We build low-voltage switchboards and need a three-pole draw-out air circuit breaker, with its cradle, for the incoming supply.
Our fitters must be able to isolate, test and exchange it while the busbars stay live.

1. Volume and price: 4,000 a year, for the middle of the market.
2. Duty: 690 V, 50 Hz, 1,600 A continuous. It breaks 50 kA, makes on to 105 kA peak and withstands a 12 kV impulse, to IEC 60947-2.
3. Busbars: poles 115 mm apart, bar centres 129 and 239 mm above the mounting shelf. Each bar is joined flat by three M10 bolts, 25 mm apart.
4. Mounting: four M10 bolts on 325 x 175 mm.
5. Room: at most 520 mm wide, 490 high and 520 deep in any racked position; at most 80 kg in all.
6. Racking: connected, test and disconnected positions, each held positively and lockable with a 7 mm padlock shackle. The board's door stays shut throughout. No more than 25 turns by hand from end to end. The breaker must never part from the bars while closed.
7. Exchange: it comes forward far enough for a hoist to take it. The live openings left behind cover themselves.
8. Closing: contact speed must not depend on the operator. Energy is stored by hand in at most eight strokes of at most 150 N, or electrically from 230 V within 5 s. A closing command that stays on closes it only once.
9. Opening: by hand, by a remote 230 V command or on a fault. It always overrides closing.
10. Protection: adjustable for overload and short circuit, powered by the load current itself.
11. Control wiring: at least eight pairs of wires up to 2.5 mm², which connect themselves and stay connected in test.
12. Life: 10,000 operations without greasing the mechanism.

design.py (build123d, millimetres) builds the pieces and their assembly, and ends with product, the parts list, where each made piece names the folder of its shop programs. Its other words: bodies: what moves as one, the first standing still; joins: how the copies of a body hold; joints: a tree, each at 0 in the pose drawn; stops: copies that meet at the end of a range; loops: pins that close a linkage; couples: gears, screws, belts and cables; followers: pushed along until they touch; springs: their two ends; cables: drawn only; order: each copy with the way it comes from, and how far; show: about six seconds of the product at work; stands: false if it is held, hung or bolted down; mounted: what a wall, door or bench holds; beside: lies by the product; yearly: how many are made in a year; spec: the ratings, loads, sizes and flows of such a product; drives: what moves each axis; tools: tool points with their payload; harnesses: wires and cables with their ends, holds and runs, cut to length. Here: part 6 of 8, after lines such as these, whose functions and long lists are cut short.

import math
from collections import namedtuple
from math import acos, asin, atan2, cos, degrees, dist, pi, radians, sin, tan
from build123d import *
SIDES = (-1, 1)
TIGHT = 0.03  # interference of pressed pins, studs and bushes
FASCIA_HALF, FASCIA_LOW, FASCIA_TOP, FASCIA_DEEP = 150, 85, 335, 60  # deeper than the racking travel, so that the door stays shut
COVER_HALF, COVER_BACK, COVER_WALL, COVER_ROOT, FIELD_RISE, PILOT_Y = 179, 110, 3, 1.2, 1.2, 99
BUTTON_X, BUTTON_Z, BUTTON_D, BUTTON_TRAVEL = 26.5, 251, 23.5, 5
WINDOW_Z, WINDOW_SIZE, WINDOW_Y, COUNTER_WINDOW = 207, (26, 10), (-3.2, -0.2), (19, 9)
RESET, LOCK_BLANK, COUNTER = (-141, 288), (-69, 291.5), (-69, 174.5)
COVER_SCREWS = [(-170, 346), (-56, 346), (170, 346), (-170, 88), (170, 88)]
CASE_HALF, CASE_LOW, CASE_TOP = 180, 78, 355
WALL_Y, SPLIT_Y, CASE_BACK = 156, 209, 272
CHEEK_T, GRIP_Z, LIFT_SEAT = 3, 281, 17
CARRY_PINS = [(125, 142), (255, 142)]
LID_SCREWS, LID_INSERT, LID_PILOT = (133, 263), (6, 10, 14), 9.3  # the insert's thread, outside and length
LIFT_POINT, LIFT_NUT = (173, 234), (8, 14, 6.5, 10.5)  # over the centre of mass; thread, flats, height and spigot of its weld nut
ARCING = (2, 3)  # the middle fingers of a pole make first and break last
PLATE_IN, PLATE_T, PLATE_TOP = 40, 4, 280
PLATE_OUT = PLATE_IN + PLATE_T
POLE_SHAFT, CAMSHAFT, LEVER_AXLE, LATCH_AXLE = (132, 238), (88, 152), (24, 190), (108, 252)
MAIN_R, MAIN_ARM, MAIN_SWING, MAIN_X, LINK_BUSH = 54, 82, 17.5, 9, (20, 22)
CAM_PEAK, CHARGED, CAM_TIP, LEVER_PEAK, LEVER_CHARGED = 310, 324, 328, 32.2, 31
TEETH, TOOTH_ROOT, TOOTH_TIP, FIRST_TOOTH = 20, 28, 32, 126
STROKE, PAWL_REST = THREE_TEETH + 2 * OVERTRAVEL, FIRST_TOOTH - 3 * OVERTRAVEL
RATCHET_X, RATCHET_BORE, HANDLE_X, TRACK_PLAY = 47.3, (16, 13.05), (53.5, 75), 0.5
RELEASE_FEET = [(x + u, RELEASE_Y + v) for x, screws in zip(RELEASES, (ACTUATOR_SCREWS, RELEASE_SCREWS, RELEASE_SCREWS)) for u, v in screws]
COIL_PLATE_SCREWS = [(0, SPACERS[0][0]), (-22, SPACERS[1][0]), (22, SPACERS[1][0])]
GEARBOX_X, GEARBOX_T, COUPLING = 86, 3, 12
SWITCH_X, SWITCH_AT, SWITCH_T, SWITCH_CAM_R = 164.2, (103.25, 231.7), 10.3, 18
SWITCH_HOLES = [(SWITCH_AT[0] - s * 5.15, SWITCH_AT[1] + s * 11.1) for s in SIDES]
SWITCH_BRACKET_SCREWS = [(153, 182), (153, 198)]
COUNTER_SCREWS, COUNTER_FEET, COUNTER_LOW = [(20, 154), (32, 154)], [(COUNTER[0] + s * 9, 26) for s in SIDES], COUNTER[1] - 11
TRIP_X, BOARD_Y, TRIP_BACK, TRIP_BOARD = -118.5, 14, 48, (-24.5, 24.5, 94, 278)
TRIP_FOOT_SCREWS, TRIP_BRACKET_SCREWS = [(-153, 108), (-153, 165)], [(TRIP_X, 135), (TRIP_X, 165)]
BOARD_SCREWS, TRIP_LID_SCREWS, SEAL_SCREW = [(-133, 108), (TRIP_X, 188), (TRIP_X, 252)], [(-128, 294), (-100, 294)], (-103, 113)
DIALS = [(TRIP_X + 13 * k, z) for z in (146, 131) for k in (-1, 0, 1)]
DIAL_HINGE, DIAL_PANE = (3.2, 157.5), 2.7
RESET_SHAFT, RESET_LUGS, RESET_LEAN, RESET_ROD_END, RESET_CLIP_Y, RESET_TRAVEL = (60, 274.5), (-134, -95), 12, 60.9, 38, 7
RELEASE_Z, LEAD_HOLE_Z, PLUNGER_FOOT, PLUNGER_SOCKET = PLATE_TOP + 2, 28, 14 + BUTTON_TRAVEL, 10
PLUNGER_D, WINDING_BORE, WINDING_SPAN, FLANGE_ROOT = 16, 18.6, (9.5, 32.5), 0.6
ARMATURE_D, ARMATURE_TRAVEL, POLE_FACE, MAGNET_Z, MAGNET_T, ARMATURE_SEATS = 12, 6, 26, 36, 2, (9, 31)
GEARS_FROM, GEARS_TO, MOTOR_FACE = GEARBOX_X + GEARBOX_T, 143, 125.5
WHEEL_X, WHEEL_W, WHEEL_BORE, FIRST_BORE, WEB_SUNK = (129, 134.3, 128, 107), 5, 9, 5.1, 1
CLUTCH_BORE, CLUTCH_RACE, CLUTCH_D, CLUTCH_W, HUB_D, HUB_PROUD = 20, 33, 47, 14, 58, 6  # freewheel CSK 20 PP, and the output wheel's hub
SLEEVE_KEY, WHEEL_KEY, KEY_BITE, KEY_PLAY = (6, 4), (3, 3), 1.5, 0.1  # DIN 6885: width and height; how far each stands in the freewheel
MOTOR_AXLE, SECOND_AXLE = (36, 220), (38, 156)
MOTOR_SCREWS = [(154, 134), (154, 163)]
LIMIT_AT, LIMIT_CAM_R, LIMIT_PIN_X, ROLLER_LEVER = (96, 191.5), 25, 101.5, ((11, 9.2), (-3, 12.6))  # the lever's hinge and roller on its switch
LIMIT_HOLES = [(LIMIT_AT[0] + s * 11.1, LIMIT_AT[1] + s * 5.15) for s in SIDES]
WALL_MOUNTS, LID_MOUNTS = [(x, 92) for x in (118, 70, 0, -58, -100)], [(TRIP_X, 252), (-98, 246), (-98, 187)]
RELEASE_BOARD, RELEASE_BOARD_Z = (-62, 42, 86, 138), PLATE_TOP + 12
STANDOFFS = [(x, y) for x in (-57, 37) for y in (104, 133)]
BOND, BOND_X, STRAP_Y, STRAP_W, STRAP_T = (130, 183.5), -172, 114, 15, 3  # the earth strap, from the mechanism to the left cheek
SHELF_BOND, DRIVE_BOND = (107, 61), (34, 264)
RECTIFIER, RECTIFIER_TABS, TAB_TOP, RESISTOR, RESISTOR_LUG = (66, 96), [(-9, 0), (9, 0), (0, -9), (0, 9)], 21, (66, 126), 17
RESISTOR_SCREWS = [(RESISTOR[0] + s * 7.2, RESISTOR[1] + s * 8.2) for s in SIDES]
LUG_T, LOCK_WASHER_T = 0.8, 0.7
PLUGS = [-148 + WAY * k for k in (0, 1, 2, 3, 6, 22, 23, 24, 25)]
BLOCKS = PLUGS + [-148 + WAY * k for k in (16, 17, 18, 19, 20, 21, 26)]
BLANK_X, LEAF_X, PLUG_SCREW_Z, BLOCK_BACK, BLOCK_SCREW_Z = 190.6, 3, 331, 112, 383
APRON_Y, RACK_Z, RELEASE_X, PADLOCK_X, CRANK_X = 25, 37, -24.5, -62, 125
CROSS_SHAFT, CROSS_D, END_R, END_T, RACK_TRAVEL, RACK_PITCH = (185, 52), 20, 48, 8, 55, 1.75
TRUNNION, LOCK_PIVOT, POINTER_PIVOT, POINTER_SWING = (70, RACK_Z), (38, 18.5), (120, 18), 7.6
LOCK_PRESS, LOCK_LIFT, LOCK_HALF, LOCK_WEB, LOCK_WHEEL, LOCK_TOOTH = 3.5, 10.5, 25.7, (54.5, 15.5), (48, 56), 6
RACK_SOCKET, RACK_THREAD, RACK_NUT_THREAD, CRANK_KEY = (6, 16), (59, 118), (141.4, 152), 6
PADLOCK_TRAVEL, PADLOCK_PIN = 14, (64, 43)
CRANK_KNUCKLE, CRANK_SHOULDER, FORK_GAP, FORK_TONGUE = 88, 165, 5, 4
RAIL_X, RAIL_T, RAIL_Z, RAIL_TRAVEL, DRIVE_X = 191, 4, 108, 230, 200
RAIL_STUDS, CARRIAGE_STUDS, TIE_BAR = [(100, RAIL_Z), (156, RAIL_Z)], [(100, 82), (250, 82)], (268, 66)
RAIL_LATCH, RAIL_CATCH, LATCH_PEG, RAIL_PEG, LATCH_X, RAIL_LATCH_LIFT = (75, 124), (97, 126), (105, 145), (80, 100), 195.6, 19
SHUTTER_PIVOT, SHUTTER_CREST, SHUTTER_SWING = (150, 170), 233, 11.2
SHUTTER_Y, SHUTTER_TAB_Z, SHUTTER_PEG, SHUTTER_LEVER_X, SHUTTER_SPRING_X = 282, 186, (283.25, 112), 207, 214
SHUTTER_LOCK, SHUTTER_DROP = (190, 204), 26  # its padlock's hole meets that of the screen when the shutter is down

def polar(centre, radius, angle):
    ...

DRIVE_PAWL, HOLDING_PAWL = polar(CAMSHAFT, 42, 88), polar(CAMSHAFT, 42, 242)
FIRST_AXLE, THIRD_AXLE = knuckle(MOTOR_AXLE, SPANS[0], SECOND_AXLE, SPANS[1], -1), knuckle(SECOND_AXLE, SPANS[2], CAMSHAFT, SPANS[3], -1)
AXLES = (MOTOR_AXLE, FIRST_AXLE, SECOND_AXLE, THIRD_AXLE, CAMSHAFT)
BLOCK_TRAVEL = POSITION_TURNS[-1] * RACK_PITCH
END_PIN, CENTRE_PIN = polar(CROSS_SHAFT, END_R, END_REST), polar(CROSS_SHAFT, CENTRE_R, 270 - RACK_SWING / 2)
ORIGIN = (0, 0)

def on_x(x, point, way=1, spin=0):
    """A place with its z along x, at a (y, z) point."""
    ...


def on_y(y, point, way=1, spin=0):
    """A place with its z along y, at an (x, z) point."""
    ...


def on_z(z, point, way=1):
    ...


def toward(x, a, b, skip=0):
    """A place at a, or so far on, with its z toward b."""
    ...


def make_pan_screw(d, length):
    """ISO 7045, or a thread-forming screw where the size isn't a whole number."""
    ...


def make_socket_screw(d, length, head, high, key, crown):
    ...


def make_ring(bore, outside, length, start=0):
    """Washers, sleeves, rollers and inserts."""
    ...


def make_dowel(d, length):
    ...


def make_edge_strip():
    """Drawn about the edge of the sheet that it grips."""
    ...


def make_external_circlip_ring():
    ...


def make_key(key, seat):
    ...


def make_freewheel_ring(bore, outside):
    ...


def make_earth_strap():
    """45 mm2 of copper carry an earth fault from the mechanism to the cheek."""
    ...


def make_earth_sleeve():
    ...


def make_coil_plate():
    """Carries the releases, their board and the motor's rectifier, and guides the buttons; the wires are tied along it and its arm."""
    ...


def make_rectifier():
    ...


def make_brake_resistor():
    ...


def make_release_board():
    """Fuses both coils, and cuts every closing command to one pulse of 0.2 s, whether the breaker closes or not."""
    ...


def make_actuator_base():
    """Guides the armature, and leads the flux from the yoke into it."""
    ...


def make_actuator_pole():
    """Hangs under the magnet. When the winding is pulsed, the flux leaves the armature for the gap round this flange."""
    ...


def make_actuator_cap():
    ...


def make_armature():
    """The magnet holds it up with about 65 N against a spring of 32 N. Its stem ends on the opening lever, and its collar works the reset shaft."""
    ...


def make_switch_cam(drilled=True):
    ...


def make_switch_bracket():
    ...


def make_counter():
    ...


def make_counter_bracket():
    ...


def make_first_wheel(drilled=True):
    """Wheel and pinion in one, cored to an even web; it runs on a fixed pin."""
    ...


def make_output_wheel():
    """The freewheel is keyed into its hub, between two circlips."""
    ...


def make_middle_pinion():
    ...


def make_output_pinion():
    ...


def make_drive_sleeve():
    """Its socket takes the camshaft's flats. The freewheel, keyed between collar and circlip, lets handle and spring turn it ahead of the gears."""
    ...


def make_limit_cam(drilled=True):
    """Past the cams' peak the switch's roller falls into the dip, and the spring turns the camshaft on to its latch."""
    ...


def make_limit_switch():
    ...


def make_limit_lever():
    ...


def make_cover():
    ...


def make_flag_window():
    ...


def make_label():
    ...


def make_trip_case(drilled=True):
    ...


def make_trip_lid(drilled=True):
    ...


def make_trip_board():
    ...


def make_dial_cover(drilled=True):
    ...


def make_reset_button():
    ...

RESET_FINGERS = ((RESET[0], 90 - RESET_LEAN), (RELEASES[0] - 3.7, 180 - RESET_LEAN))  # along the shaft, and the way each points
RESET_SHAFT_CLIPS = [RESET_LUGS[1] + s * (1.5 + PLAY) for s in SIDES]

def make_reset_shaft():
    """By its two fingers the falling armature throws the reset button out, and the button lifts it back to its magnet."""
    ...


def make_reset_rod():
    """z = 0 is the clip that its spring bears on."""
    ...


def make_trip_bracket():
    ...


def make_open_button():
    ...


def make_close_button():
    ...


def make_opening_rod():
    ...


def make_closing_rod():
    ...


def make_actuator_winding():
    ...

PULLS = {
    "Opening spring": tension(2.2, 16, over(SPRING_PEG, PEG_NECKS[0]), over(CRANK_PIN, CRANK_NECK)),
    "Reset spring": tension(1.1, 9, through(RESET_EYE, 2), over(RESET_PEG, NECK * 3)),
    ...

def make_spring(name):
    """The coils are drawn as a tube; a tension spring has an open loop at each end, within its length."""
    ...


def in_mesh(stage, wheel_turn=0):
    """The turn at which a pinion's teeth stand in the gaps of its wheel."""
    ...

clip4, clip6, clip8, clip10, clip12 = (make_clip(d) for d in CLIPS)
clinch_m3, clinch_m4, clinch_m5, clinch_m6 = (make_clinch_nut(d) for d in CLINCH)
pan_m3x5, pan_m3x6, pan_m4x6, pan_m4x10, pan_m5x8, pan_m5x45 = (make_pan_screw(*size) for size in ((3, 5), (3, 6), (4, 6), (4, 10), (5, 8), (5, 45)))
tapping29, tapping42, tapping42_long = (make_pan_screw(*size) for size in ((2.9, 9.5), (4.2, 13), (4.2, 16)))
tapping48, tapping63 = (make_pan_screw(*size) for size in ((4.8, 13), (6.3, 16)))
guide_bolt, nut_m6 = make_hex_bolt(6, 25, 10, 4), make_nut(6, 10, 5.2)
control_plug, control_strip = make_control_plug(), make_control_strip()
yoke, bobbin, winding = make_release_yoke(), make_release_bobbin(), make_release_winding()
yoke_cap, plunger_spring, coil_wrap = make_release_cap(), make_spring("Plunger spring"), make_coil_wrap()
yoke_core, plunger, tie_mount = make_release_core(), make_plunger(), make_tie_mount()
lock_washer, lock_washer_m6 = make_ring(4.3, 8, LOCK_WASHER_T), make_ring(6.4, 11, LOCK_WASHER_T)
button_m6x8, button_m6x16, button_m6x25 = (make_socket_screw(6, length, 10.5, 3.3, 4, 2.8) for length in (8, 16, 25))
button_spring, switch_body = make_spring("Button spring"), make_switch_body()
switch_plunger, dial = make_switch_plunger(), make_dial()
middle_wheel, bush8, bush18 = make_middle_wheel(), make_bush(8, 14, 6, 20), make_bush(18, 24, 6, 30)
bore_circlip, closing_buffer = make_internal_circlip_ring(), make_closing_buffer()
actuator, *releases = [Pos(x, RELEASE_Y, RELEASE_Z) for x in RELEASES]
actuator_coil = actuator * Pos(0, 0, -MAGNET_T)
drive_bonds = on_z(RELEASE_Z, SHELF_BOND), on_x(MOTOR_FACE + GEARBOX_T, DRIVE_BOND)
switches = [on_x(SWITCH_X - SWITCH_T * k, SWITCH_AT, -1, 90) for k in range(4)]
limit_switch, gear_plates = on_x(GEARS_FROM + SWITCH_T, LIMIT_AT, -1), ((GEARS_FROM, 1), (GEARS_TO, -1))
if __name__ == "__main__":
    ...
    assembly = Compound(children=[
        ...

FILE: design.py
        on_x(WHEEL_X[0], FIRST_AXLE, 1, in_mesh(1)) * make_first_wheel(),  # First wheel-1
        *[on_x(WHEEL_X[stage], AXLES[stage + 1]) * middle_wheel for stage in (1, 2)],  # Middle wheel
        on_x(0, SECOND_AXLE, 1, in_mesh(2)) * make_middle_pinion(),  # Middle pinion-1
        on_x(0, THIRD_AXLE, 1, in_mesh(3)) * make_output_pinion(),  # Output pinion-1
        on_x(WHEEL_X[3], CAMSHAFT) * make_output_wheel(),  # Output wheel-1
        on_x(WHEEL_X[3], CAMSHAFT) * make_freewheel_ring(CLUTCH_RACE + 0.05, CLUTCH_D),  # Freewheel outer ring-1
        on_x(WHEEL_X[3], CAMSHAFT) * make_freewheel_ring(CLUTCH_BORE, CLUTCH_RACE),  # Freewheel inner ring-1
        on_x(WHEEL_X[3], CAMSHAFT) * make_key(WHEEL_KEY, CLUTCH_D),  # Wheel key-1
        on_x(WHEEL_X[3], CAMSHAFT) * make_key(SLEEVE_KEY, CLUTCH_BORE),  # Sleeve key-1
        *[on_x(WHEEL_X[3] + face, CAMSHAFT, way) * bore_circlip for face, way in zip((0, CLUTCH_W), SIDES)],  # Bore circlip
        on_x(WHEEL_X[3] + CLUTCH_W, CAMSHAFT) * make_external_circlip_ring(),  # Shaft circlip-1
        on_x(0, CAMSHAFT) * make_drive_sleeve(),  # Drive sleeve-1
        on_x(0, CAMSHAFT) * make_limit_cam(),  # Limit cam-1
        on_z(CAMSHAFT[1] - 13, (LIMIT_PIN_X, CAMSHAFT[0])) * make_ring(2.4, 4, 26),  # Limit cam pin-1
        limit_switch * make_limit_switch(),  # Limit switch-1
        limit_switch * make_limit_lever(),  # Limit lever-1
        *[on_x(GEARS_FROM + SWITCH_T, p) * make_socket_screw(3, 14, 5.5, 3, 2.5, 0.3) for p in LIMIT_HOLES],  # Limit switch screw
        *[on_y(WALL_Y - GEARBOX_T, p, -1) * tapping48 for p in MOTOR_SCREWS],  # Motor screw

        Pos() * make_coil_plate(),  # Coil plate-1
        *[on_z(RELEASE_Z, p) * pan_m4x10 for p in COIL_PLATE_SCREWS],  # Coil plate screw
        on_z(RELEASE_Z, RECTIFIER) * make_rectifier(),  # Rectifier-1
        on_z(RELEASE_Z + 11, RECTIFIER) * make_pan_screw(4, 16),  # Rectifier screw-1
        Pos(0, 0, RELEASE_Z) * make_brake_resistor(),  # Brake resistor-1
        *[on_z(RELEASE_Z + 2, p) * make_socket_screw(2.5, 5, 4.5, 2.5, 2, 0.3) for p in RESISTOR_SCREWS],  # Resistor screw
        *[on_z(PLATE_TOP, p, -1) * clinch_m4 for p in (RECTIFIER, SHELF_BOND)],  # Shelf nut
        *[place * yoke for place in (actuator, *releases)],  # Release yoke
        *[place * bobbin for place in (actuator_coil, *releases)],  # Release bobbin
        *[place * yoke_core for place in releases],  # Release core
        actuator_coil * make_actuator_winding(),  # Actuator winding-1
        actuator * make_actuator_base(),  # Actuator base-1
        actuator * make_armature(),  # Armature-1
        actuator * Pos(0, 0, ARMATURE_SEATS[0]) * make_spring("Actuator spring"),  # Actuator spring-1
        actuator * make_actuator_pole(),  # Actuator pole-1
        actuator * Pos(0, 0, MAGNET_Z) * make_dowel(PLUNGER_D, MAGNET_T),  # Actuator magnet-1
        actuator * make_actuator_cap(),  # Actuator cap-1
        *[place * winding for place in releases],  # Release winding
        *[place * coil_wrap for place in releases],  # Coil wrap
        *[place * on_y(13.7, (0, LEAD_HOLE_Z)) * make_ring(4.4, 6 + TIGHT, 5) for place in releases],  # Lead sleeve
        *[place * yoke_cap for place in releases],  # Release cap
        *[place * Pos(0, 0, 4) * plunger_spring for place in releases],  # Plunger spring
        *[place * plunger for place in releases],  # Plunger
        releases[0] * make_opening_rod(),  # Opening rod-1
        releases[1] * make_closing_rod(),  # Closing rod-1
        *[place * Rot(180, 0, 0) * clip4 for place in releases],  # Push rod clip
        *[on_z(PLATE_TOP, p) * make_ring(3, 4.2, RELEASE_BOARD_Z - PLATE_TOP) for p in STANDOFFS],  # Standoff
        Pos(0, 0, RELEASE_BOARD_Z) * make_release_board(),  # Release board-1
        *[on_z(RELEASE_BOARD_Z + 1.6, p) * make_socket_screw(3, 6, 5.5, 3, 2.5, 0.3) for p in STANDOFFS],  # Standoff screw
        *[on_z(PLATE_TOP, p, -1) * pan_m3x5 for p in RELEASE_FEET],  # Release screw
        on_y(0, (-BUTTON_X, BUTTON_Z)) * make_open_button(),  # Open button-1
        on_y(0, (BUTTON_X, BUTTON_Z)) * make_close_button(),  # Close button-1
        *[on_y(2.5, (s * BUTTON_X, BUTTON_Z)) * button_spring for s in SIDES],  # Button spring
        Pos() * make_switch_cam(),  # Switch cam-1
        on_z(POLE_SHAFT[1] - 16, (SWITCH_X - 2 * SWITCH_T, POLE_SHAFT[0])) * make_ring(2.4, 4, 32),  # Switch cam pin-1
        Pos() * make_switch_bracket(),  # Switch bracket-1
        *[on_y(WALL_Y - 2, p, -1) * tapping48 for p in SWITCH_BRACKET_SCREWS + TRIP_FOOT_SCREWS],  # Bracket screw
        *[place * switch_body for place in switches],  # Switch body
        *[place * switch_plunger for place in switches],  # Switch plunger
        *[on_x(SWITCH_X - 4 * SWITCH_T, p, -1) * make_socket_screw(3, 45, 5.5, 3, 2.5, 0.3) for p in SWITCH_HOLES],  # Switch screw
        *[on_x(SWITCH_X + 2, p) * clinch_m3 for p in SWITCH_HOLES],  # Switch nut
        Pos() * make_counter(),  # Counter-1
        Pos() * make_counter_bracket(),  # Counter bracket-1
        *[on_x(-PLATE_OUT - 2, p, -1) * pan_m3x6 for p in COUNTER_SCREWS],  # Counter screw
        *[on_z(COUNTER_LOW - 2, p, -1) * pan_m3x6 for p in COUNTER_FEET],  # Counter screw

        Pos() * make_trip_bracket(),  # Trip bracket-1
        *[Pos(-141, 92, z) * Rot(0, turn, 0) * make_edge_strip() for z, turn in ((99, 0), (175, 180))],  # Edge strip
        Pos() * make_trip_lid(),  # Trip lid-1
        *[on_y(64, p) * tapping42 for p in TRIP_BRACKET_SCREWS],  # Trip bracket screw
        Pos() * make_trip_case(),  # Trip case-1
        *[on_y(TRIP_BACK + 2.5, p) * tapping29 for p in TRIP_LID_SCREWS],  # Trip lid screw
        on_y(5.4, SEAL_SCREW, -1) * tapping42,  # Sealing screw-1
        on_y(BOARD_Y, (TRIP_X, 0), 1, 180) * make_trip_board(),  # Trip board-1
        *[on_y(BOARD_Y + 1.6, p) * make_pan_screw(2.9, 8) for p in BOARD_SCREWS],  # Board screw
        *[on_y(BOARD_Y, p, -1) * dial for p in DIALS],  # Dial
        Pos() * make_dial_cover(),  # Dial cover-1
        *[on_x(TRIP_X + s * 24, DIAL_HINGE, -s) * make_dowel(1.5, 6) for s in SIDES],  # Dial cover pin
        on_y(0, RESET) * make_reset_button(),  # Reset button-1
        on_y(24, RESET) * make_spring("Reset button spring"),  # Reset button spring-1
        on_y(RESET_CLIP_Y, RESET) * make_reset_rod(),  # Reset rod-1
        on_y(RESET_CLIP_Y, RESET, -1, 180) * clip4,  # Reset rod clip-1
        on_x(0, RESET_SHAFT) * make_reset_shaft(),  # Reset shaft-1
        *[on_x(x, RESET_SHAFT, s, 180) * clip6 for x, s in zip(RESET_SHAFT_CLIPS, SIDES)],  # Reset shaft clip
        *[toward(x, RESET_SHAFT, polar(RESET_SHAFT, 1, way), -5) * make_ring(1.8, 3, 20) for x, way in RESET_FINGERS],  # Reset finger
        *[on_y(WALL_Y, p, -1) * tie_mount for p in WALL_MOUNTS],  # Tie mount
        *[on_y(TRIP_BACK + 2.5, p, 1, 90) * tie_mount for p in LID_MOUNTS],  # Tie mount
        Pos() * make_earth_strap(),  # Earth strap-1
        on_x(-CASE_HALF, BOND) * make_earth_sleeve(),  # Earth sleeve-1
        on_x(-PLATE_OUT - STRAP_T - LOCK_WASHER_T, BOND, -1) * button_m6x8,  # Plate earth screw-1
        *[on_x(x + way * STRAP_T, BOND, way) * lock_washer_m6 for x, way in ((-PLATE_OUT, -1), (BOND_X, 1))],  # Earth lock washer
        on_x(-CASE_HALF - CHEEK_T, BOND, -1) * button_m6x25,  # Cheek earth screw-1
        on_x(BOND_X + STRAP_T + LOCK_WASHER_T, BOND) * nut_m6,  # Cheek earth nut-1
        *[place * Pos(0, 0, LUG_T) * lock_washer for place in drive_bonds],  # Bond washer
        *[place * Pos(0, 0, LUG_T + LOCK_WASHER_T) * pan_m4x6 for place in drive_bonds],  # Bond screw
        *[Pos(x, 0, 0) * control_plug for x in PLUGS],  # Control plug
        *[Pos(x + s * LEAF_X, 0, 0) * control_strip for x in PLUGS for s in SIDES],  # Control strip
        *[on_y(COVER_BACK - 3, (x, PLUG_SCREW_Z), -1) * tapping29 for x in PLUGS],  # Plug screw
        Pos() * make_cover(),  # Cover-1
        *[Pos(s * BUTTON_X, 0, WINDOW_Z) * make_flag_window() for s in SIDES],  # Flag window
        Pos() * make_label(),  # Rating label-1
        *[on_y(FASCIA_DEEP + 3, p, -1) * pan_m5x45 for p in COVER_SCREWS],  # Cover screw
    ])


# ---------------------------------------------------------------- product

X, Y, Z = [1, 0, 0], [0, 1, 0], [0, 0, 1]
LEFT, FRONT, DOWN = [-1, 0, 0], [0, -1, 0], [0, 0, -1]
HANDS = {1: "Left", 2: "Right"}
OUTWARD, INWARD = {1: LEFT, 2: X}, {1: X, 2: LEFT}
THREE = (1, 2, 3)
WINDINGS = {1: "Actuator winding-1", 2: "Release winding-1", 3: "Release winding-2"}
PUSH_RODS = {1: "Opening rod-1", 2: "Closing rod-1"}
WALL_STUDS = {1: "Floating stud", 2: "Carriage stud"}
FINGER_NAMES = ["Arcing finger" if k % 6 in ARCING else "Finger" for k in range(18)]
FINGER_COPIES = {k: f"{name}-{FINGER_NAMES[:k].count(name)}" for k, name in enumerate(FINGER_NAMES, 1)}
TIPS = {k: copy.replace(" finger", "").replace("-", " tip-") for k, copy in FINGER_COPIES.items()}


def each(name, count, set_number=1):
    """The copies of a piece, or those of its first, second... set of so many."""
    return [f"{name}-{count * (set_number - 1) + k + 1}" for k in range(count)]


def first(*names):
    return [f"{name}-1" for name in names]


def made(material, finish, *names, **more):
    return {name: {"folder": name.lower().replace(" ", "_"), "material": material, "finish": finish, **more} for name in names}


def bought(what, *names, **more):
    return {name: {"bought": what, **more} for name in names}


def steel_pin(what, grams, *names):
    return bought(what, *names, material="steel", finish="blackened steel", grams=grams)


def bush(size, flange, grams, *names):
    return bought(f"flanged sintered bush {size}, flange {flange} x 3", *names, material="sintered bronze SINT-A50, oil-soaked",
                  finish="bronze, brass-coloured", grams=grams)


def hinge(name, on, centre, span=None, x=0, **more):
    return {"name": name, "type": "hinge", "on": on, "moves": name, "at": [x, *centre], "axis": X, **({"range": span} if span else {}), **more}


def slide(name, on, at, axis, span, **more):
    return {"name": name, "type": "slide", "on": on, "moves": name, "at": at, "axis": axis, "range": span, **more}


def loop(a, b, centre, x=0, slot_way=None):
    return {"between": [a, b], "at": [x, *centre], "axis": X,
            **({} if slot_way is None else {"type": "slot", "along": [0, *polar(ORIGIN, 1, slot_way)]})}


def follows(joint, way, *copies):
    return {"joint": joint, "between": list(copies), "toward": way}


def stop(joint, at, a, b):
    return {"joint": joint, "at": at, "between": [a, b]}


def spring(copy, body_a, a, body_b, b):
    return {"copy": copy, "from": [body_a, list(a)], "to": [body_b, list(b)]}


def pull(name, x, body_a, body_b, copy=None):
    return spring(copy or f"{name}-1", body_a, (x, *PULLS[name].start), body_b, (x, *PULLS[name].end))


def put(copies, way=None, travel=40, **more):
    return {"put": [copies] if isinstance(copies, str) else copies, **({"from": way, "travel": travel} if way else {}), **more}


def group(name, *steps):
    return {"group": name, "steps": list(steps)}


def slanted(angle):
    return [0, *polar(ORIGIN, 1, angle)]


GREY, CASE_GREY, BLACK, RED, YELLOW_ZINC = "#5e6166 plastic", "#c4c2b6 plastic", "black plastic", "#c0281e plastic", "#a9a78c zinc steel"
MOTOR = "permanent-magnet motor 52 x 45 with thermal cut-out, for rectified 230 V, 180 W, 10,000 rpm, 0.05 N m, short-time duty"
FREEWHEEL = "one-way sprag clutch bearing CSK 20 PP, 20 x 47 x 14, keyways in both rings, 50 N m"
LIMIT_SWITCH = "snap-action microswitch V3, short roller lever, 10 A 250 V, tabs 4.8"
pieces = {
    **made("steel DC01", YELLOW_ZINC, "Base", "Left cradle side", "Right cradle side", "Screw support", "Block rail", "Guide bar", "Guide angle",
           "Interlock bracket", "Lid clamp", "Coil plate", "Switch bracket", "Trip bracket", "Shutter lever", "Position lock",
           "Counter bracket", "Inner gear plate", "Outer gear plate", "Motor plate", "Keeper"),
    **made("steel DC01", "zinc steel", "Pointer", "Left mechanism plate", "Right mechanism plate", "Release cap",
           "Actuator cap"),
    **made("structural steel S355", "zinc steel", "Left rail", "Right rail", "Thrust block", "Handle stop", "Carrying pin", "Drive plate",
           "Cross shaft", "End lever"),
    **made("structural steel S355", YELLOW_ZINC, "Cheek"), **made("steel C45", "zinc steel", "Left rail latch", "Right rail latch"),
    **made("steel DC01", "nickel", "Arc plate", "Arc runner", "Arc horn"),
    **made("steel DC01", "#62646e paint", "Shield"),
    **made("mild steel S235", "zinc steel", "Racking link", "Centre lever", "Guide block", "Pole shaft",
           "Pole arm", "Drive arm", "Spring arm", "Flag arm", "Release yoke", "Reset rod", "Interlock cam", "Lock wheel"),
    **made("cold-heading steel C10C", "zinc steel", "Carriage stud", "Rail stud", "Shutter stud", "Floating stud", "Small stud", "Flag stud",
           "Anchor pin", "Latch stud", "Rail catch"),
    **made("bolt steel 23MnB4", "blackened steel", "Long pin", "Main pin", "Rod pin", "Knee pin"),
    **made("free-cutting steel 11SMnPb30", "zinc steel", "Guide spacer", "Panel spacer", "Tie bar", "Plate spacer",
           "Seat bar", "Spring guide", "Spring peg", "Release core", "Gear pillar", "Motor pillar", "Reset shaft", "Index trunnion"),
    **made("free-cutting steel 11SMnPb30", "nickel", "Plunger", "Armature", "Actuator base", "Actuator pole"),
    **made("brass C360", "brass", "Opening rod", "Closing rod", "Motor pinion"),
    **made("steel C45", "blackened steel", "Crank pin", "Pawl stud", "Roller stud", "Camshaft",
           "Latch axle", "Opening shaft", "Closing shaft", "Toggle stop", "Cam", "Ratchet", "Drive pawl", "Holding pawl", "Main link", "Lower link",
           "Upper link", "Opening latch", "Closing latch", "Crank rod", "Crank arm", "Middle wheel", "Output wheel", "Drive sleeve",
           "Interlock lever", "Closing bar", "Cam spacer"),
    **made("case-hardening steel 16MnCr5", "blackened steel", "Lever plate", "Lever axle", "Spring head", "Middle pinion", "Output pinion"),
    **made("phosphor bronze", "bronze", "Link bush"),
    **made("bearing steel 100Cr6", "steel", "Cam roller", "Latch roller", "Spring roller", "Rail roller"),
    **made("steel C45", "blackened steel", "Racking screw",
           threads=[{"male": True, "d": 12, "pitch": RACK_PITCH, "from": [0, 0, RACK_THREAD[0]], "to": [0, 0, RACK_THREAD[1]]}]),
    **made("brass C360", "brass", "Racking block",
           threads=[{"male": False, "d": 12, "pitch": RACK_PITCH, "from": [0, TRUNNION[0] - 11, RACK_Z], "to": [0, TRUNNION[0] + 11, RACK_Z]}]),
    **made("spring steel", "blackened steel", *[name for name in PULLS if "pawl" not in name], "Pawl spring", "Closing spring", "Finger spring",
           "Inner closing spring", "Opening latch spring", "Plunger spring", "Button spring", "Reset button spring", "Release button spring",
           "Actuator spring", "Lock spring"),
    **made("copper ETP", "silver", "Rear terminal", "Upper terminal", "Lower terminal", "Cluster finger"),
    **made("copper ETP", "copper", "Finger", "Arcing finger"),
    **made("silver contact AgNi", "silver", "Fixed pad"), **made("silver contact AgSnO2", "silver", "Finger tip"),  # unlike faces do not weld
    **made("tungsten-copper contact", "#8c7b70 steel", "Arcing pad", "Arcing tip"),
    **made("stainless steel 304", "stainless steel", "Cluster cage"),
    **made("stainless spring steel 301", "stainless steel", "Cluster spring", "Clamp spring", flexible=True),
    **made("phosphor bronze", "silver", "Short leaf", "Long leaf"),
    **made("copper CuCr1Zr", "tin", "Earth leaf"), **made("copper ETP", "tin", "Earth strap", "Earth sleeve"),
    **made("phosphor bronze", "silver", "Control strip", set=True, flexible=True),
    **made("SMC", CASE_GREY, "Rear case", "Front case", "Terminal support"),
    **made("SMC", "#333336 plastic", "Chute lid"), **made("BMC", "#333336 plastic", "Carrier", "Switch cam"),
    **made("BMC", "#a8402f plastic", "Chute wall", "Diffuser"),
    **made("pultruded GRP", "#d9d5c4 plastic", "Inlet baffle"),
    **made("PPS-GF40", "#6b4f35 plastic", "Rod"),
    **made("PC V0", GREY, "Cover", "Racking panel", "Padlock slide"),
    **made("PC V0", "#484a55 plastic", "Trip case", "Trip lid", "Door frame"),
    **made("PC V0", RED, "Screen", "Shutter", "Open button", "Reset button"),
    **made("PC V0", BLACK, "Close button"),
    **made("PC V0", "#c9c9c4 plastic", "Release button", "Spring flag"),
    **made("PC V0", "#2f6b45 plastic", "Contact flag"),
    **made("PC", "clear", "Dial cover", "Position window", "Flag window"),
    **made("PA6-GF30", "#2c2c31 plastic", "Handle", "Crank knob", "Release lever", "Opening lever", "Shutter guide", "Closing crank"),
    **made("acetal (POM)", "white plastic", "First wheel", "Limit cam"),
    **made("PA6-GF30 V0", "#bdb9ae plastic", "Control block", "Block lid", "Blanking block", "Control plug", "Contact shroud"),
    **made("PBT-GF30 V0", BLACK, "Sensor case", "Sensor panel", "Coil former", "Release bobbin", "Sensor bobbin"),
    **made("copper winding", "copper", "Supply winding", "Measuring coil", "Release winding", "Actuator winding"),
    **made("electrical steel M270-35A", "steel", "Sensor core", "Sensor yoke"),
    **made("cast epoxy", "#5a2e1e plastic", "Sensor potting"),
    **made("FR4", "green plastic", "Trip board", "Release board"),
    # Machine screws that have no lock washer or lock nut are set with thread-locking compound
    **bought("STUD M5x15", "Floor stud"), **bought("ISO4032 M5", "Floor nut"), **bought("ISO7089 M6", "Spacer washer", "Rear terminal washer",
            "Case washer"),
    **bought("ISO7380 M6x12", "Base screw", "Spacer screw", "Tie screw", "Plate screw"),
    **bought("CLINCH M3", "Switch nut"), **bought("CLINCH M4", "Angle nut", "Interlock nut", "Shelf nut"),
    **bought("CLINCH M5", "Apron nut", "Block rail nut", "Shield nut"), **bought("CLINCH M6", "Base nut", "Keeper nut", "Guide nut"),
    **bought("ISO7045 M3x5", "Release screw"), **bought("ISO7045 M3x6", "Counter screw"), **bought("ISO4762 M3x6", "Standoff screw"),
    **bought("ISO4762 M3x45", "Switch screw"),
    **bought("ISO7045 M4x6", "Bond screw"), **bought("ISO7045 M4x8", "Angle screw", "Interlock screw"),
    **bought("ISO7380 M6x8", "Plate earth screw"), **bought("ISO7380 M6x16", "Earth leaf screw"),
    **bought("ISO7380 M6x25", "Cheek earth screw", "Keeper screw"), **bought("ISO4032 M6", "Cheek earth nut", "Earth leaf nut"),
    **bought("ISO7045 M4x16", "Rectifier screw"), **bought("ISO4762 M2.5x5", "Resistor screw"),
    **bought("bridge rectifier KBPC1010, 1000 V 10 A, tabs 6.3", "Rectifier", material="epoxy", finish=BLACK, grams=18),
    **bought("aluminium-housed wirewound resistor 47 ohm 10 W", "Brake resistor", material="aluminium", finish="#c9a544 anodised", grams=6),
    **bought("STANDOFF M3x12", "Standoff"),
    **bought("serrated lock washer DIN 6798 A 4.3", "Bond washer", material="spring steel", finish="zinc steel", grams=0.15),
    **bought("serrated lock washer DIN 6798 A 6.4", "Earth lock washer", "Earth leaf washer", material="spring steel", finish="zinc steel",
             grams=0.35),
    **bought("self-adhesive cable tie mount 12.5 x 12.5", "Tie mount", material="PA6", finish="white plastic", grams=0.3),
    **bought("plastic edging for 2 mm sheet, lined with adhesive, 28 long", "Edge strip", material="PA6", finish=BLACK, grams=0.3),
    **bought("ISO7045 M4x10", "Cage screw", "Coil plate screw"), **bought("ISO7045 M5x8", "Block rail screw", "Shield screw"),
    **bought("ISO7045 M5x10", "Panel screw"), **bought("ISO7045 M5x45", "Cover screw"),
    **bought("ISO4762 M6x16", "Rear terminal screw"), **bought("ISO4762 M6x130", "Case bolt"), **bought("ISO10642 M6x20", "Terminal screw", "Lid screw"),
    **bought("ISO10642 M3x10", "Runner screw"), **bought("ISO10642 M4x12", "Thrust block screw"),
    **bought("ISO4017 M6x25", "Guide bolt"), **bought("ISO4017 M10x25", "Earth bolt"), **bought("ISO4032 M6", "Case nut"),
    **bought("ISO4032 M10", "Earth nut"),
    **bought("ISO7040 M8", "Racking nut"), **bought("ISO7089 M8", "Racking washer"), **bought("DIN137 M4", "Knuckle washer"),
    **bought("knurled press-in insert for thermosets M5 x 10", "Cover insert", material="brass", finish="brass", grams=1.1,
             threads=[{"male": False, "d": 5, "pitch": 0.8, "from": [0, 0, 0], "to": [0, 0, -10]}]),
    **bought("self-tapping threaded insert M6 x 14, outside M10 x 1.5, case-hardened steel", "Lid insert", material="steel", finish="zinc steel", grams=5,
             threads=[{"male": male, "d": d, "pitch": pitch, "from": [0, 0, 0], "to": [0, 0, -LID_INSERT[2]]}
                      for male, d, pitch in ((False, LID_INSERT[0], 1), (True, LID_INSERT[1], -1.5))]),
    **bought("hexagon weld nut DIN 929 M8", "Lifting nut", material="steel", finish=YELLOW_ZINC, grams=6,
             threads=[{"male": False, "d": LIFT_NUT[0], "pitch": 1.25, "from": [0, 0, 0], "to": [0, 0, LIFT_NUT[2]]}]),
    **bought("heat-shrink polyester insulating tube for 6 mm, wall 0.4, 110 long", "Bolt tube", material="PET", finish="white plastic", grams=1.1),
    **bought("PTFE washer 8.1 x 14 x 0.8", "Finger washer", material="PTFE", finish="white plastic", grams=0.2),
    **bought("TAPPING 2.9x8", "Board screw"), **bought("TAPPING 2.9x9.5", "Block screw", "Sensor screw", "Trip lid screw", "Plug screw"),
    **bought("TAPPING 4.2x13", "Screen screw", "Trip bracket screw", "Sealing screw"), **bought("TAPPING 4.2x16", "Shutter guide screw"),
    **bought("TAPPING 4.8x13", "Cheek screw", "Motor screw", "Bracket screw"), **bought("TAPPING 6.3x16", "Support screw"),
    **bought("DIN6799 5", "Small clip", "Flag clip", "Reset shaft clip"),
    **bought("DIN6799 7", "Link clip", "Shutter clip", "Rod clip", "Spring clip", "Main clip", "Knee clip", "Pawl clip"),
    **bought("DIN6799 8", "Crank clip", "Roller clip", "Closing latch clip", "Closing bar clip", "Axle clip", "Rail clip", "Latch clip",
             "Closing crank clip"),
    **bought("DIN6799 10", "Carriage clip", "Handle clip"), **bought("DIN6799 3.2", "Push rod clip", "Reset rod clip"),
    **bought("ISO2338 1.5x6", "Dial cover pin"), **steel_pin("slotted spring pin ISO 8752, 4 x 22", 1.4, "Lock wheel pin"),
    **steel_pin("slotted spring pin ISO 8752, 3 x 16", 0.6, "Release pin"),
    **steel_pin("slotted spring pin ISO 8752, 3 x 20", 0.7, "Reset finger"), **steel_pin("slotted spring pin ISO 8752, 3 x 24", 0.9, "Kicker pin"),
    **steel_pin("slotted spring pin ISO 8752, 4 x 32", 2, "Switch cam pin"),
    **steel_pin("grooved pin with neck DIN 1469, 3 x 20", 1.1, "Return pin"),

    **steel_pin("grooved pin with neck DIN 1469, 3 x 10", 0.5, "Reset peg"),
    **steel_pin("grooved pin with neck DIN 1469, 4 x 10", 0.9, "Pawl peg"),
    **steel_pin("grooved pin with neck DIN 1469, 4 x 16", 1.5, "Handle peg", "Closing bar peg"),
    **steel_pin("grooved pin with neck DIN 1469, 4 x 20", 1.9, "Rail peg"),
    **steel_pin("grooved pin with neck DIN 1469, 6 x 20", 4.3, "Latch peg"), **bought("MAGNET 16x2", "Actuator magnet"),
    **bought("self-adhesive polyester coil tape, class B, wound to 0.4 with margins of 2", "Coil wrap", material="PET", finish="#d9b92e plastic",
             grams=2.8),
    **bought("silicone insulating sleeve 4.4 x 6, 5 long", "Lead sleeve", material="silicone", finish="black rubber", grams=0.1),
    **steel_pin("slotted spring pin ISO 8752, 4 x 10", 0.6, "Knuckle pin", "Cam flag pin"),
    **bought("ISO2338 4x12", "Flag arm pin", "Closing latch peg"),
    **bought("ISO2338 4x45", "Padlock pin"), **bought("ISO2338 6x60", "Lock pin"),
    **bought("ISO2338 8x18", "Trunnion"), **bought("ISO2338 8x24", "Lug pin"),
    **bought("cylindrical rubber buffer 16 x 12, FKM 90 Shore A", "Opening buffer", material="FKM rubber", finish="black rubber", grams=4.4),
    **bought("polyurethane bush 20 x 32 x 10, 95 Shore A", "Closing buffer", material="polyurethane rubber", finish="#b5651d rubber", grams=6),
    **steel_pin("hardened dowel pin 8 m6 x 40, steel, ISO 8734", 15.8, "Push pin"),
    **steel_pin("hardened dowel pin 8 m6 x 90, steel, ISO 8734", 35.5, "Finger pin", "Hinge pin"),
    **bought("ISO2338 10x12", "Cam pin"), **bought("ISO2338 10x14", "Drive pin"),
    **bush("12 x 18 x 8", 24, 11.4, "Front screw bush"), **bush("16 x 22 x 8", 28, 14.1, "Cross shaft bush"),
    **bush("16 x 22 x 16", 28, 23.6, "Pole shaft bush", "Camshaft bush"),
    **bought("knitted stainless filter mesh 92 x 78 x 6", "Filter mesh", material="stainless steel 304", finish="#55565a paint", grams=81),
    **bush("8 x 14 x 6", 20, 7, "Pinion bush", "Rear screw bush"), **bush("18 x 24 x 6", 30, 13, "Sleeve bush"),
    **bought("ISO10642 M4x8", "Gear pillar screw", "Motor pillar screw", "Motor face screw"), **bought("ISO4762 M3x14", "Limit switch screw"),
    **bought("ISO2338 5x20", "Wheel pin"), **steel_pin("slotted spring pin ISO 8752, 4 x 26", 1.6, "Limit cam pin"),
    **bought(FREEWHEEL, "Freewheel outer ring", material="steel", finish="steel", grams=70),
    **bought(FREEWHEEL, "Freewheel inner ring", material="steel", finish="steel", grams=40),
    **bought("square-ended parallel key DIN6885 B 3 x 3 x 14, steel C45", "Wheel key", material="steel C45", finish="bright steel", grams=1),
    **bought("square-ended parallel key DIN6885-3 B 6 x 4 x 14, steel C45", "Sleeve key", material="steel C45", finish="bright steel", grams=2.6),
    **bought("bore circlip DIN 472 47 x 1.75, groove 49.5 x 1.85", "Bore circlip", material="spring steel", finish="blackened steel", grams=6.5,
             flexible=True),
    **bought("shaft circlip DIN 471 20 x 1.2, groove 19 x 1.3", "Shaft circlip", material="spring steel", finish="blackened steel", grams=1.3,
             flexible=True),
    **bought(MOTOR, "Motor case", material="steel", finish="zinc steel", grams=400,
             threads=[{"male": False, "d": 4, "pitch": 0.7, "from": [s * 14.5, 0, 0], "to": [s * 14.5, 0, -7]} for s in SIDES]),
    **bought(MOTOR, "Motor shaft", material="steel", finish="steel", grams=5.5),
    **bought(LIMIT_SWITCH, "Limit switch", material="pbt", finish=BLACK, grams=6.2),
    **bought(LIMIT_SWITCH, "Limit lever", material="stainless steel 304", finish="stainless steel", grams=0.5),
    **bought("snap-action microswitch V3, plunger, 10 A 250 V, tabs 4.8", "Switch body", material="pbt", finish=BLACK, grams=6.1),
    **bought("snap-action microswitch V3, plunger, 10 A 250 V, tabs 4.8", "Switch plunger", material="pbt", finish="red plastic", grams=0.1),
    **bought("impulse counter for rectified 230 V, 1 W, five digits", "Counter", material="ABS", finish="#4a2a30 plastic", grams=35,
             threads=[{"male": False, "d": 3, "pitch": 0.5, "from": [*p, COUNTER_LOW], "to": [*p, COUNTER_LOW + 6]} for p in COUNTER_FEET]),
    **bought("potentiometer 10k, 9 mm, ten detents, slotted spindle", "Dial", material="PA6", finish="#d8d8d2 plastic", grams=0.8),
    **bought("self-adhesive polyester label 56 x 59", "Rating label", material="PET", finish="#74787c plastic", grams=1),
}

bodies = {
    "cradle": first("Base"),
    "racking screw": [*first("Racking screw", "Racking nut", "Lock wheel", "Lock wheel pin"), *each("Racking washer", 2)],
    "racking block": first("Racking block", "Index trunnion", "Trunnion"),
    **{f"racking link {n}": [f"Racking link-{n}"] for n in HANDS},
    "cross shaft": ["Cross shaft-1", "Long pin-1", "Link clip-1", *each("Centre lever", 2), *each("End lever", 2), *each("Drive pin", 2)],
    "position lock": first("Position lock"),
    "pointer": first("Pointer"),
    "release button": first("Release button"),
    "padlock slide": first("Padlock slide", "Padlock pin"),
    "crank": [*first("Crank rod", "Knuckle pin"), *each("Knuckle washer", 2)],
    "crank arm": first("Crank arm", "Crank knob"),
    "carriage": ["Tie bar-1", *each("Drive plate", 2), *each("Tie screw", 2), *each("Rail stud", 4), *each("Rail clip", 4),
                 *each("Rail roller", 4), *each("Rail catch", 2)],
    **{f"rail latch {n}": [f"{hand} rail latch-1", f"Latch peg-{n}"] for n, hand in HANDS.items()},
    **{f"shutter lever {n}": [f"Shutter lever-{n}"] for n in HANDS},
    "shutter": first("Shutter"),
    "rails": [*first("Left rail", "Right rail"), *each("Latch stud", 2), *each("Latch clip", 2), *each("Rail peg", 2), *each("Rail latch spring", 2)],
    "breaker": [
        *first("Spring guide", "Rear case", "Front case", "Left mechanism plate", "Right mechanism plate", "Seat bar", "Spring peg",
               "Closing latch peg", "Handle stop", "Pawl stud", "Pawl clip", "Pawl peg", "Motor case", "Coil plate", "Switch bracket", "Counter",
               "Trip bracket", "Trip lid", "Trip case", "Sealing screw", "Trip board", "Release board", "Cover", "Rating label", "Opening spring",
               "Opening latch spring", "Closing latch spring", "Opening shaft spring", "Closing shaft spring", "Handle spring",
               "Reset button spring", "Actuator winding", "Plate earth screw", "Cheek earth screw", "Counter bracket", "Inner gear plate",
               "Outer gear plate", "Motor plate", "Wheel pin", "Limit switch", "Actuator base", "Actuator pole", "Actuator magnet",
               "Actuator cap", "Actuator spring", "Earth strap", "Earth sleeve", "Cheek earth nut", "Rectifier", "Rectifier screw", "Brake resistor"),
        "Pawl spring-2", "Small stud-2", "Small clip-2",
        *[copy for count, names in {
            2: ("Cheek", "Lifting nut", "Flag window", "Pole shaft bush", "Plate spacer", "Camshaft bush", "Flag stud", "Flag clip", "Motor screw", "Button spring",
                "Switch screw", "Sleeve bush", "Trip bracket screw", "Trip lid screw", "Release winding", "Dial cover pin", "Shelf nut", "Edge strip",
                "Earth lock washer", "Motor face screw", "Limit switch screw", "Switch nut", "Release core", "Release cap", "Plunger spring", "Coil wrap",
                "Lead sleeve", "Bond screw", "Bond washer", "Resistor screw"),
            3: ("Upper terminal", "Lower terminal", "Fixed pad", "Arc runner", "Diffuser", "Filter mesh", "Chute lid", "Sensor case", "Sensor core",
                "Supply winding", "Measuring coil", "Sensor potting", "Sensor panel", "Coil plate screw", "Release yoke", "Release bobbin",
                "Arc horn", "Arcing pad", "Coil former", "Board screw", "Motor pillar", "Sensor yoke", "Sensor bobbin"),
            4: ("Carrying pin", "Bracket screw", "Switch body", "Standoff", "Standoff screw", "Counter screw", "Gear pillar", "Pinion bush"),
            5: ("Cover insert", "Cover screw"),
            6: ("Runner screw", "Chute wall", "Inlet baffle", "Lid clamp", "Lid screw", "Lid insert", "Release screw", "Dial", "Motor pillar screw",
                "Opening buffer"),
            8: ("Case bolt", "Bolt tube", "Case nut", "Plate screw", "Tie mount", "Gear pillar screw"), 9: ("Control plug", "Plug screw"), 10: ("Cheek screw",),
            12: ("Terminal screw", "Sensor screw", "Case washer"), 18: ("Control strip",), 36: ("Arc plate",),
        }.items() for name in names for copy in each(name, count)]],
    "pole shaft": [*first("Pole shaft", "Drive arm", "Spring arm", "Flag arm pin", "Crank pin", "Switch cam", "Switch cam pin"),
                   *each("Pole arm", 2), *each("Flag arm", 2), *each("Crank clip", 2)],
    **{f"carrier {n}": [f"Carrier-{n}", f"Hinge pin-{n}", f"Finger pin-{n}", f"Lug pin-{n}", *each("Finger spring", 12, n),
                        *each("Finger washer", 5, n)] for n in THREE},
    **{f"rods {n}": [*each("Rod", 2, n), f"Rod pin-{n}", f"Rod clip-{n}"] for n in THREE},
    **{f"finger {k}": [copy, TIPS[k]] for k, copy in FINGER_COPIES.items()},
    "camshaft": [*first("Camshaft", "Cam pin", "Cam flag pin", "Toggle stop", "Ratchet", "Handle clip", "Drive sleeve", "Limit cam", "Limit cam pin",
                        "Freewheel inner ring", "Sleeve key", "Shaft circlip"), *each("Cam", 2), *each("Cam spacer", 2), *each("Closing buffer", 2)],
    "output wheel": [*first("Output wheel", "Freewheel outer ring", "Wheel key"), *each("Bore circlip", 2)],
    "third axle": ["Output pinion-1", "Middle wheel-2"],
    "second axle": first("Middle pinion", "Middle wheel"),
    "first wheel": first("First wheel"),
    "motor": first("Motor shaft", "Motor pinion"),
    "limit switch": first("Limit lever"),
    "drive lever": [*first("Lever axle", "Reset peg", "Spring clip", "Spring roller"), "Long pin-2", *[copy
            for name in ("Lever plate", "Roller stud", "Cam roller", "Roller clip", "Closing latch clip", "Axle clip") for copy in each(name, 2)]],
    "spring head": first("Spring head", "Closing spring", "Inner closing spring"),
    "main link": [*each("Main link", 2), *each("Link bush", 2), *each("Main pin", 2), *each("Main clip", 2), *first("Latch roller", "Reset spring")],
    "toggle": first("Lower link", "Push pin", "Knee pin", "Knee clip"),
    **{f"upper link {n}": [f"Upper link-{n}"] for n in HANDS},
    "opening latch": [*first("Latch axle", "Opening latch"), *each("Axle clip", 2, 2), *each("Closing bar clip", 2)],
    "closing latch": first("Closing latch"),
    "opening shaft": [*first("Opening shaft", "Return pin", "Opening lever", "Release pin", "Kicker pin"), *each("Axle clip", 2, 3)],
    "closing shaft": ["Closing shaft-1", "Return pin-2", "Release lever-1", "Release pin-2", "Closing crank clip-1", *each("Axle clip", 2, 4)],
    "closing crank": [*first("Closing crank", "Closing bar peg"), "Pawl spring-3"],
    "closing bar": first("Closing bar"),
    "contact flag": first("Contact flag"),
    "interlock lever": first("Interlock lever"),
    "spring flag": first("Spring flag"),
    "handle": ["Handle-1", "Main pin-3", "Main clip-3", "Pawl spring-1", *each("Handle peg", 2)],
    "drive pawl": first("Drive pawl"),
    "holding pawl": first("Holding pawl"),
    "trip actuator": first("Armature"),
    "shunt coil": ["Plunger-1", "Opening rod-1", "Push rod clip-1"],
    "closing coil": ["Plunger-2", "Closing rod-1", "Push rod clip-2"],
    "open button": first("Open button"),
    "close button": first("Close button"),
    **{f"switch {k}": [f"Switch plunger-{k}"] for k in range(1, 5)},
    "dial cover": first("Dial cover"),
    "reset shaft": ["Reset shaft-1", *each("Reset shaft clip", 2), *each("Reset finger", 2)],
    "reset button": first("Reset button", "Reset rod", "Reset rod clip"),
}

joins = [
    *[[a, b, "press"] for a, b in (
        ("Front screw bush-1", "Base-1"), ("Lock pin-1", "Screw support-1"), ("Knuckle pin-1", "Crank rod-1"), ("Crank knob-1", "Crank arm-1"),
        ("Small stud-1", "Screw support-1"), ("Lock wheel pin-1", "Lock wheel-1"), ("Lock wheel pin-1", "Racking screw-1"),
        ("Index trunnion-1", "Racking block-1"), ("Trunnion-1", "Racking block-1"), ("Padlock pin-1", "Padlock slide-1"),
        ("Flag arm pin-1", "Flag arm-1"), ("Switch cam pin-1", "Pole shaft-1"), ("Switch cam pin-1", "Switch cam-1"),
        ("Spring peg-1", "Left mechanism plate-1"), ("Spring guide-1", "Seat bar-1"), ("Cam pin-1", "Cam-2"), ("Cam flag pin-1", "Cam-2"),
        ("Push pin-1", "Lower link-1"), ("Opening latch-1", "Latch axle-1"),
        ("Reset peg-1", "Lever plate-1"), ("Return pin-1", "Opening shaft-1"), ("Return pin-2", "Closing shaft-1"), ("Reset button-1", "Reset rod-1"),
        ("Motor pinion-1", "Motor shaft-1"), ("Wheel pin-1", "Outer gear plate-1"), ("Middle wheel-1", "Middle pinion-1"),
        ("Middle wheel-2", "Output pinion-1"), ("Limit cam pin-1", "Drive sleeve-1"), ("Limit cam pin-1", "Limit cam-1"))],
    *[[copy, f"{name} gear plate-1", "press"] for n, name in enumerate(("Inner", "Outer"), 1)
      for copy in (f"Sleeve bush-{n}", *each("Pinion bush", 2, n))],
    *[[copy, "Output wheel-1", "snap"] for copy in each("Bore circlip", 2)],
    ["Shaft circlip-1", "Drive sleeve-1", "snap"],
    *[[copy, "Reset shaft-1", "press"] for copy in each("Reset finger", 2)],
    *[[copy, "Release yoke-1", "press"] for copy in first("Actuator base", "Actuator cap")],
    *[["Actuator magnet-1", copy, "glue"] for copy in first("Actuator pole", "Actuator cap")],
    ["Kicker pin-1", "Opening shaft-1", "press"], ["Closing bar peg-1", "Closing crank-1", "press"],
    *[[a, b, "press"] for n, turned_by in zip(PUSH_RODS, (first("Opening lever", "Opening shaft"), first("Release lever", "Closing shaft"))) for a, b in (
        *[(f"{name}-{n}", f"Release yoke-{n + 1}") for name in ("Release cap", "Release core", "Lead sleeve")], (PUSH_RODS[n], f"Plunger-{n}"),
        *[(f"Release pin-{n}", copy) for copy in turned_by])],
    *[[f"Coil wrap-{n}", f"Release winding-{n}", "glue"] for n in PUSH_RODS],
    *[[copy, "Trip case-1", "press"] for copy in each("Dial cover pin", 2)],
    *[[copy, "Trip bracket-1", "glue"] for copy in each("Edge strip", 2)],
    *[[copy, "Coil plate-1", "press"] for copy in (*each("Standoff", 4), *each("Shelf nut", 2))],
    *[[copy, "Front case-1" if k < len(WALL_MOUNTS) else "Trip lid-1", "glue"] for k, copy in enumerate(each("Tie mount", 8))],
    *[[copy, "Right mechanism plate-1", "press"] for copy in first("Closing latch peg", "Pawl stud", "Pawl peg")],
    ["Handle stop-1", "Right mechanism plate-1", "weld"],
    *[join for n, hand in HANDS.items() for join in (
        [f"Centre lever-{n}", "Cross shaft-1", "weld"], [f"End lever-{n}", "Cross shaft-1", "weld"],
        [f"Drive pin-{n}", f"End lever-{n}", "press"],
        [f"Cross shaft bush-{n}", f"{hand} cradle side-1", "press"], [f"Anchor pin-{n}", f"{hand} cradle side-1", "press"],
        *[[nut, f"Keeper-{n}", "press"] for nut in each("Keeper nut", 2, n)], *[[nut, f"Guide bar-{n}", "press"] for nut in each("Guide nut", 2, n)],
        [f"Rear screw bush-{n}", "Thrust block-1", "press"],
        [f"Shield nut-{n}", f"{hand} cradle side-1", "press"], [f"Angle nut-{n}", f"Guide bar-{n}", "press"],
        [f"Interlock nut-{n}", "Interlock bracket-1", "press"], [f"Switch nut-{n}", "Switch bracket-1", "press"],
        [f"Latch stud-{n}", f"{hand} rail-1", "weld"], [f"Latch peg-{n}", f"{hand} rail latch-1", "press"],
        [f"Rail peg-{n}", f"{hand} rail-1", "press"], [f"Link bush-{n}", f"Main link-{n}", "press"],
        [f"Closing buffer-{n}", f"Cam spacer-{n}", "glue"],
        *[[stud, f"{hand} cradle side-1", "weld"] for stud in (*each(WALL_STUDS[n], 2), f"Shutter stud-{n}")],  # plug welds
        *[[stud, f"Drive plate-{n}", "weld"] for stud in (*each("Rail stud", 2, n), f"Rail catch-{n}")],
        *[[copy, f"Cheek-{n}", "weld"] for copy in (*each("Carrying pin", 2, n), f"Lifting nut-{n}")],
        [f"Pole shaft bush-{n}", f"Cheek-{n}", "press"], [f"Camshaft bush-{n}", f"{hand} mechanism plate-1", "press"],
        [f"Flag stud-{n}", f"{hand} mechanism plate-1", "press"],
        [f"Lever plate-{n}", "Lever axle-1", "weld"], [f"Roller stud-{n}", f"Lever plate-{n}", "press"], [f"Handle peg-{n}", "Handle-1", "press"])],
    *[[arm, "Pole shaft-1", "weld"] for arm in (*each("Pole arm", 2), *each("Flag arm", 2), *first("Drive arm", "Spring arm"))],
    *[join for n in THREE for join in (
        *[[f"{name} pad-{n}", f"Upper terminal-{n}", "solder"] for name in ("Fixed", "Arcing")],  # silver brazed by induction
        *[[f"{name} pin-{n}", f"Carrier-{n}", "glue"] for name in ("Hinge", "Finger", "Lug")],
        *[[plate, wall, "press"] for plate in (f"Arc horn-{n}", *each("Arc plate", 12, n)) for wall in each("Chute wall", 2, n)],
        *[[baffle, wall, "glue"] for baffle, wall in zip(each("Inlet baffle", 2, n), each("Chute wall", 2, n))],
        # Cast resin bonds the sensor's parts, and varnish each winding to its former
        *[[f"Sensor potting-{n}", f"{name}-{n}", "glue"] for name in ("Sensor case", "Sensor core", "Supply winding", "Measuring coil")],
        [f"Measuring coil-{n}", f"Coil former-{n}", "glue"], [f"Supply winding-{n}", f"Sensor bobbin-{n}", "glue"],
        [f"Sensor yoke-{n}", f"Sensor core-{n}", "glue"],  # epoxy round the butt joints, cured in a clamp
        [WINDINGS[n], f"Release bobbin-{n}", "glue"])],
    *[join for k in range(1, 19) for join in (
        [TIPS[k], FINGER_COPIES[k], "solder"],  # silver brazed by induction
        [f"Control strip-{k}", f"Control plug-{(k + 1) // 2}", "stake"])],
    *[[f"{name}-{k + 1}", f"Control block-{k + 1}", "weld"] for name in ("Block lid", "Contact shroud") for k in range(len(BLOCKS))],  # ultrasonic
    *[[copy, "Front case-1", "press"] for copy in each("Cover insert", 5)],
    *[[copy, "Front case-1", "glue"] for copy in each("Opening buffer", 6)],
    *[[f"Bolt tube-{k}", f"Case bolt-{k}", "press"] for k in range(1, 9)],
    *[[copy, "Trip board-1", "solder"] for copy in each("Dial", 6)],
    *[[leaf, f"Cluster cage-{k}", "snap"] for k in range(1, 7) for leaf in each("Cluster spring", 2, k)],
    *[[copy, "Cover-1", "weld"] for copy in each("Flag window", 2)], ["Position window-1", "Racking panel-1", "weld"],  # ultrasonic
    *[[copy, "Base-1", "press"] for copy in (*each("Floor stud", 4), *each("Base nut", 6), *each("Apron nut", 3))],
    *[[copy, "Block rail-1", "press"] for copy in each("Block rail nut", 4)],
    ["Small stud-2", "Left mechanism plate-1", "press"],
    ["Rating label-1", "Cover-1", "glue"],
]

RACK_TURN = -360 * BLOCK_TRAVEL / RACK_PITCH
UNLOCKED = {"release button": LOCK_PRESS}
RACKED_OUT = {**UNLOCKED, "racking screw": RACK_TURN}
ONE_STROKE = PAWL_REST + STROKE - FIRST_TOOTH
MOTOR_RUN = CHARGED - ONE_STROKE  # the motor finishes a charge that the handle has begun
READY = {"camshaft": CHARGED, "main link": -MAIN_SWING}
COILS = ("shunt coil", "closing coil")
GEAR_TRAIN = ("motor", "first wheel", "second axle", "third axle", "output wheel")
MESHES = [first("Motor pinion", "First wheel"), first("First wheel", "Middle wheel"), ["Middle pinion-1", "Middle wheel-2"],
          first("Output pinion", "Output wheel")]
UNLATCHED = {f"rail latch {n}": RAIL_LATCH_LIFT for n in HANDS}
joints = [
    {"name": "racking screw", "type": "hinge", "on": "cradle", "moves": "racking screw", "at": [0, APRON_Y, RACK_Z], "axis": Y,
     "range": [RACK_TURN, 0], "after": UNLOCKED},
    slide("racking block", "cradle", [0, *TRUNNION], Y, [0, BLOCK_TRAVEL]),
    hinge("cross shaft", "cradle", CROSS_SHAFT),
    *[hinge(f"racking link {n}", "cross shaft", CENTRE_PIN, x=s * 18) for n, s in zip(HANDS, SIDES)],
    slide("carriage", "cradle", [DRIVE_X, *CARRIAGE_STUDS[0]], FRONT, [0, RACK_TRAVEL]),
    slide("release button", "cradle", [RELEASE_X, 0, RACK_Z], Y, [0, LOCK_PRESS]),
    hinge("position lock", "cradle", LOCK_PIVOT, [-12, 0], -24),
    hinge("pointer", "cradle", POINTER_PIVOT, x=24),
    slide("padlock slide", "cradle", [PADLOCK_X, 0, RACK_Z], FRONT, [0, PADLOCK_TRAVEL]),
    slide("crank", "cradle", [CRANK_X, 0, RACK_Z], FRONT, [0, 188], loose=True),
    hinge("crank arm", "crank", (CRANK_KNUCKLE, RACK_Z), [-90, 90], CRANK_X, after={"crank": 188}, holds_by=["Knuckle washer-1", "Crank arm-1"]),
    *[hinge(f"shutter lever {n}", "cradle", SHUTTER_PIVOT, [-SHUTTER_SWING, 0], s * SHUTTER_LEVER_X) for n, s in zip(HANDS, SIDES)],
    slide("shutter", "cradle", [0, SHUTTER_Y, SHUTTER_TAB_Z], DOWN, [0, SHUTTER_DROP]),
    slide("rails", "carriage", [RAIL_X, *RAIL_STUDS[0]], FRONT, [0, RAIL_TRAVEL], after={**RACKED_OUT, **UNLATCHED}),
    slide("breaker", "rails", [RAIL_X, *CARRY_PINS[0]], Z, [0, 70], after={**RACKED_OUT, "rails": RAIL_TRAVEL}, comes_out=True),
    *[hinge(f"rail latch {n}", "rails", RAIL_LATCH, [0, RAIL_LATCH_LIFT], s * LATCH_X, after=RACKED_OUT) for n, s in zip(HANDS, SIDES)],
    hinge("handle", "breaker", CAMSHAFT, [0, STROKE], HANDLE_X[0]),
    hinge("drive pawl", "handle", DRIVE_PAWL, [-12, 6], RATCHET_X),
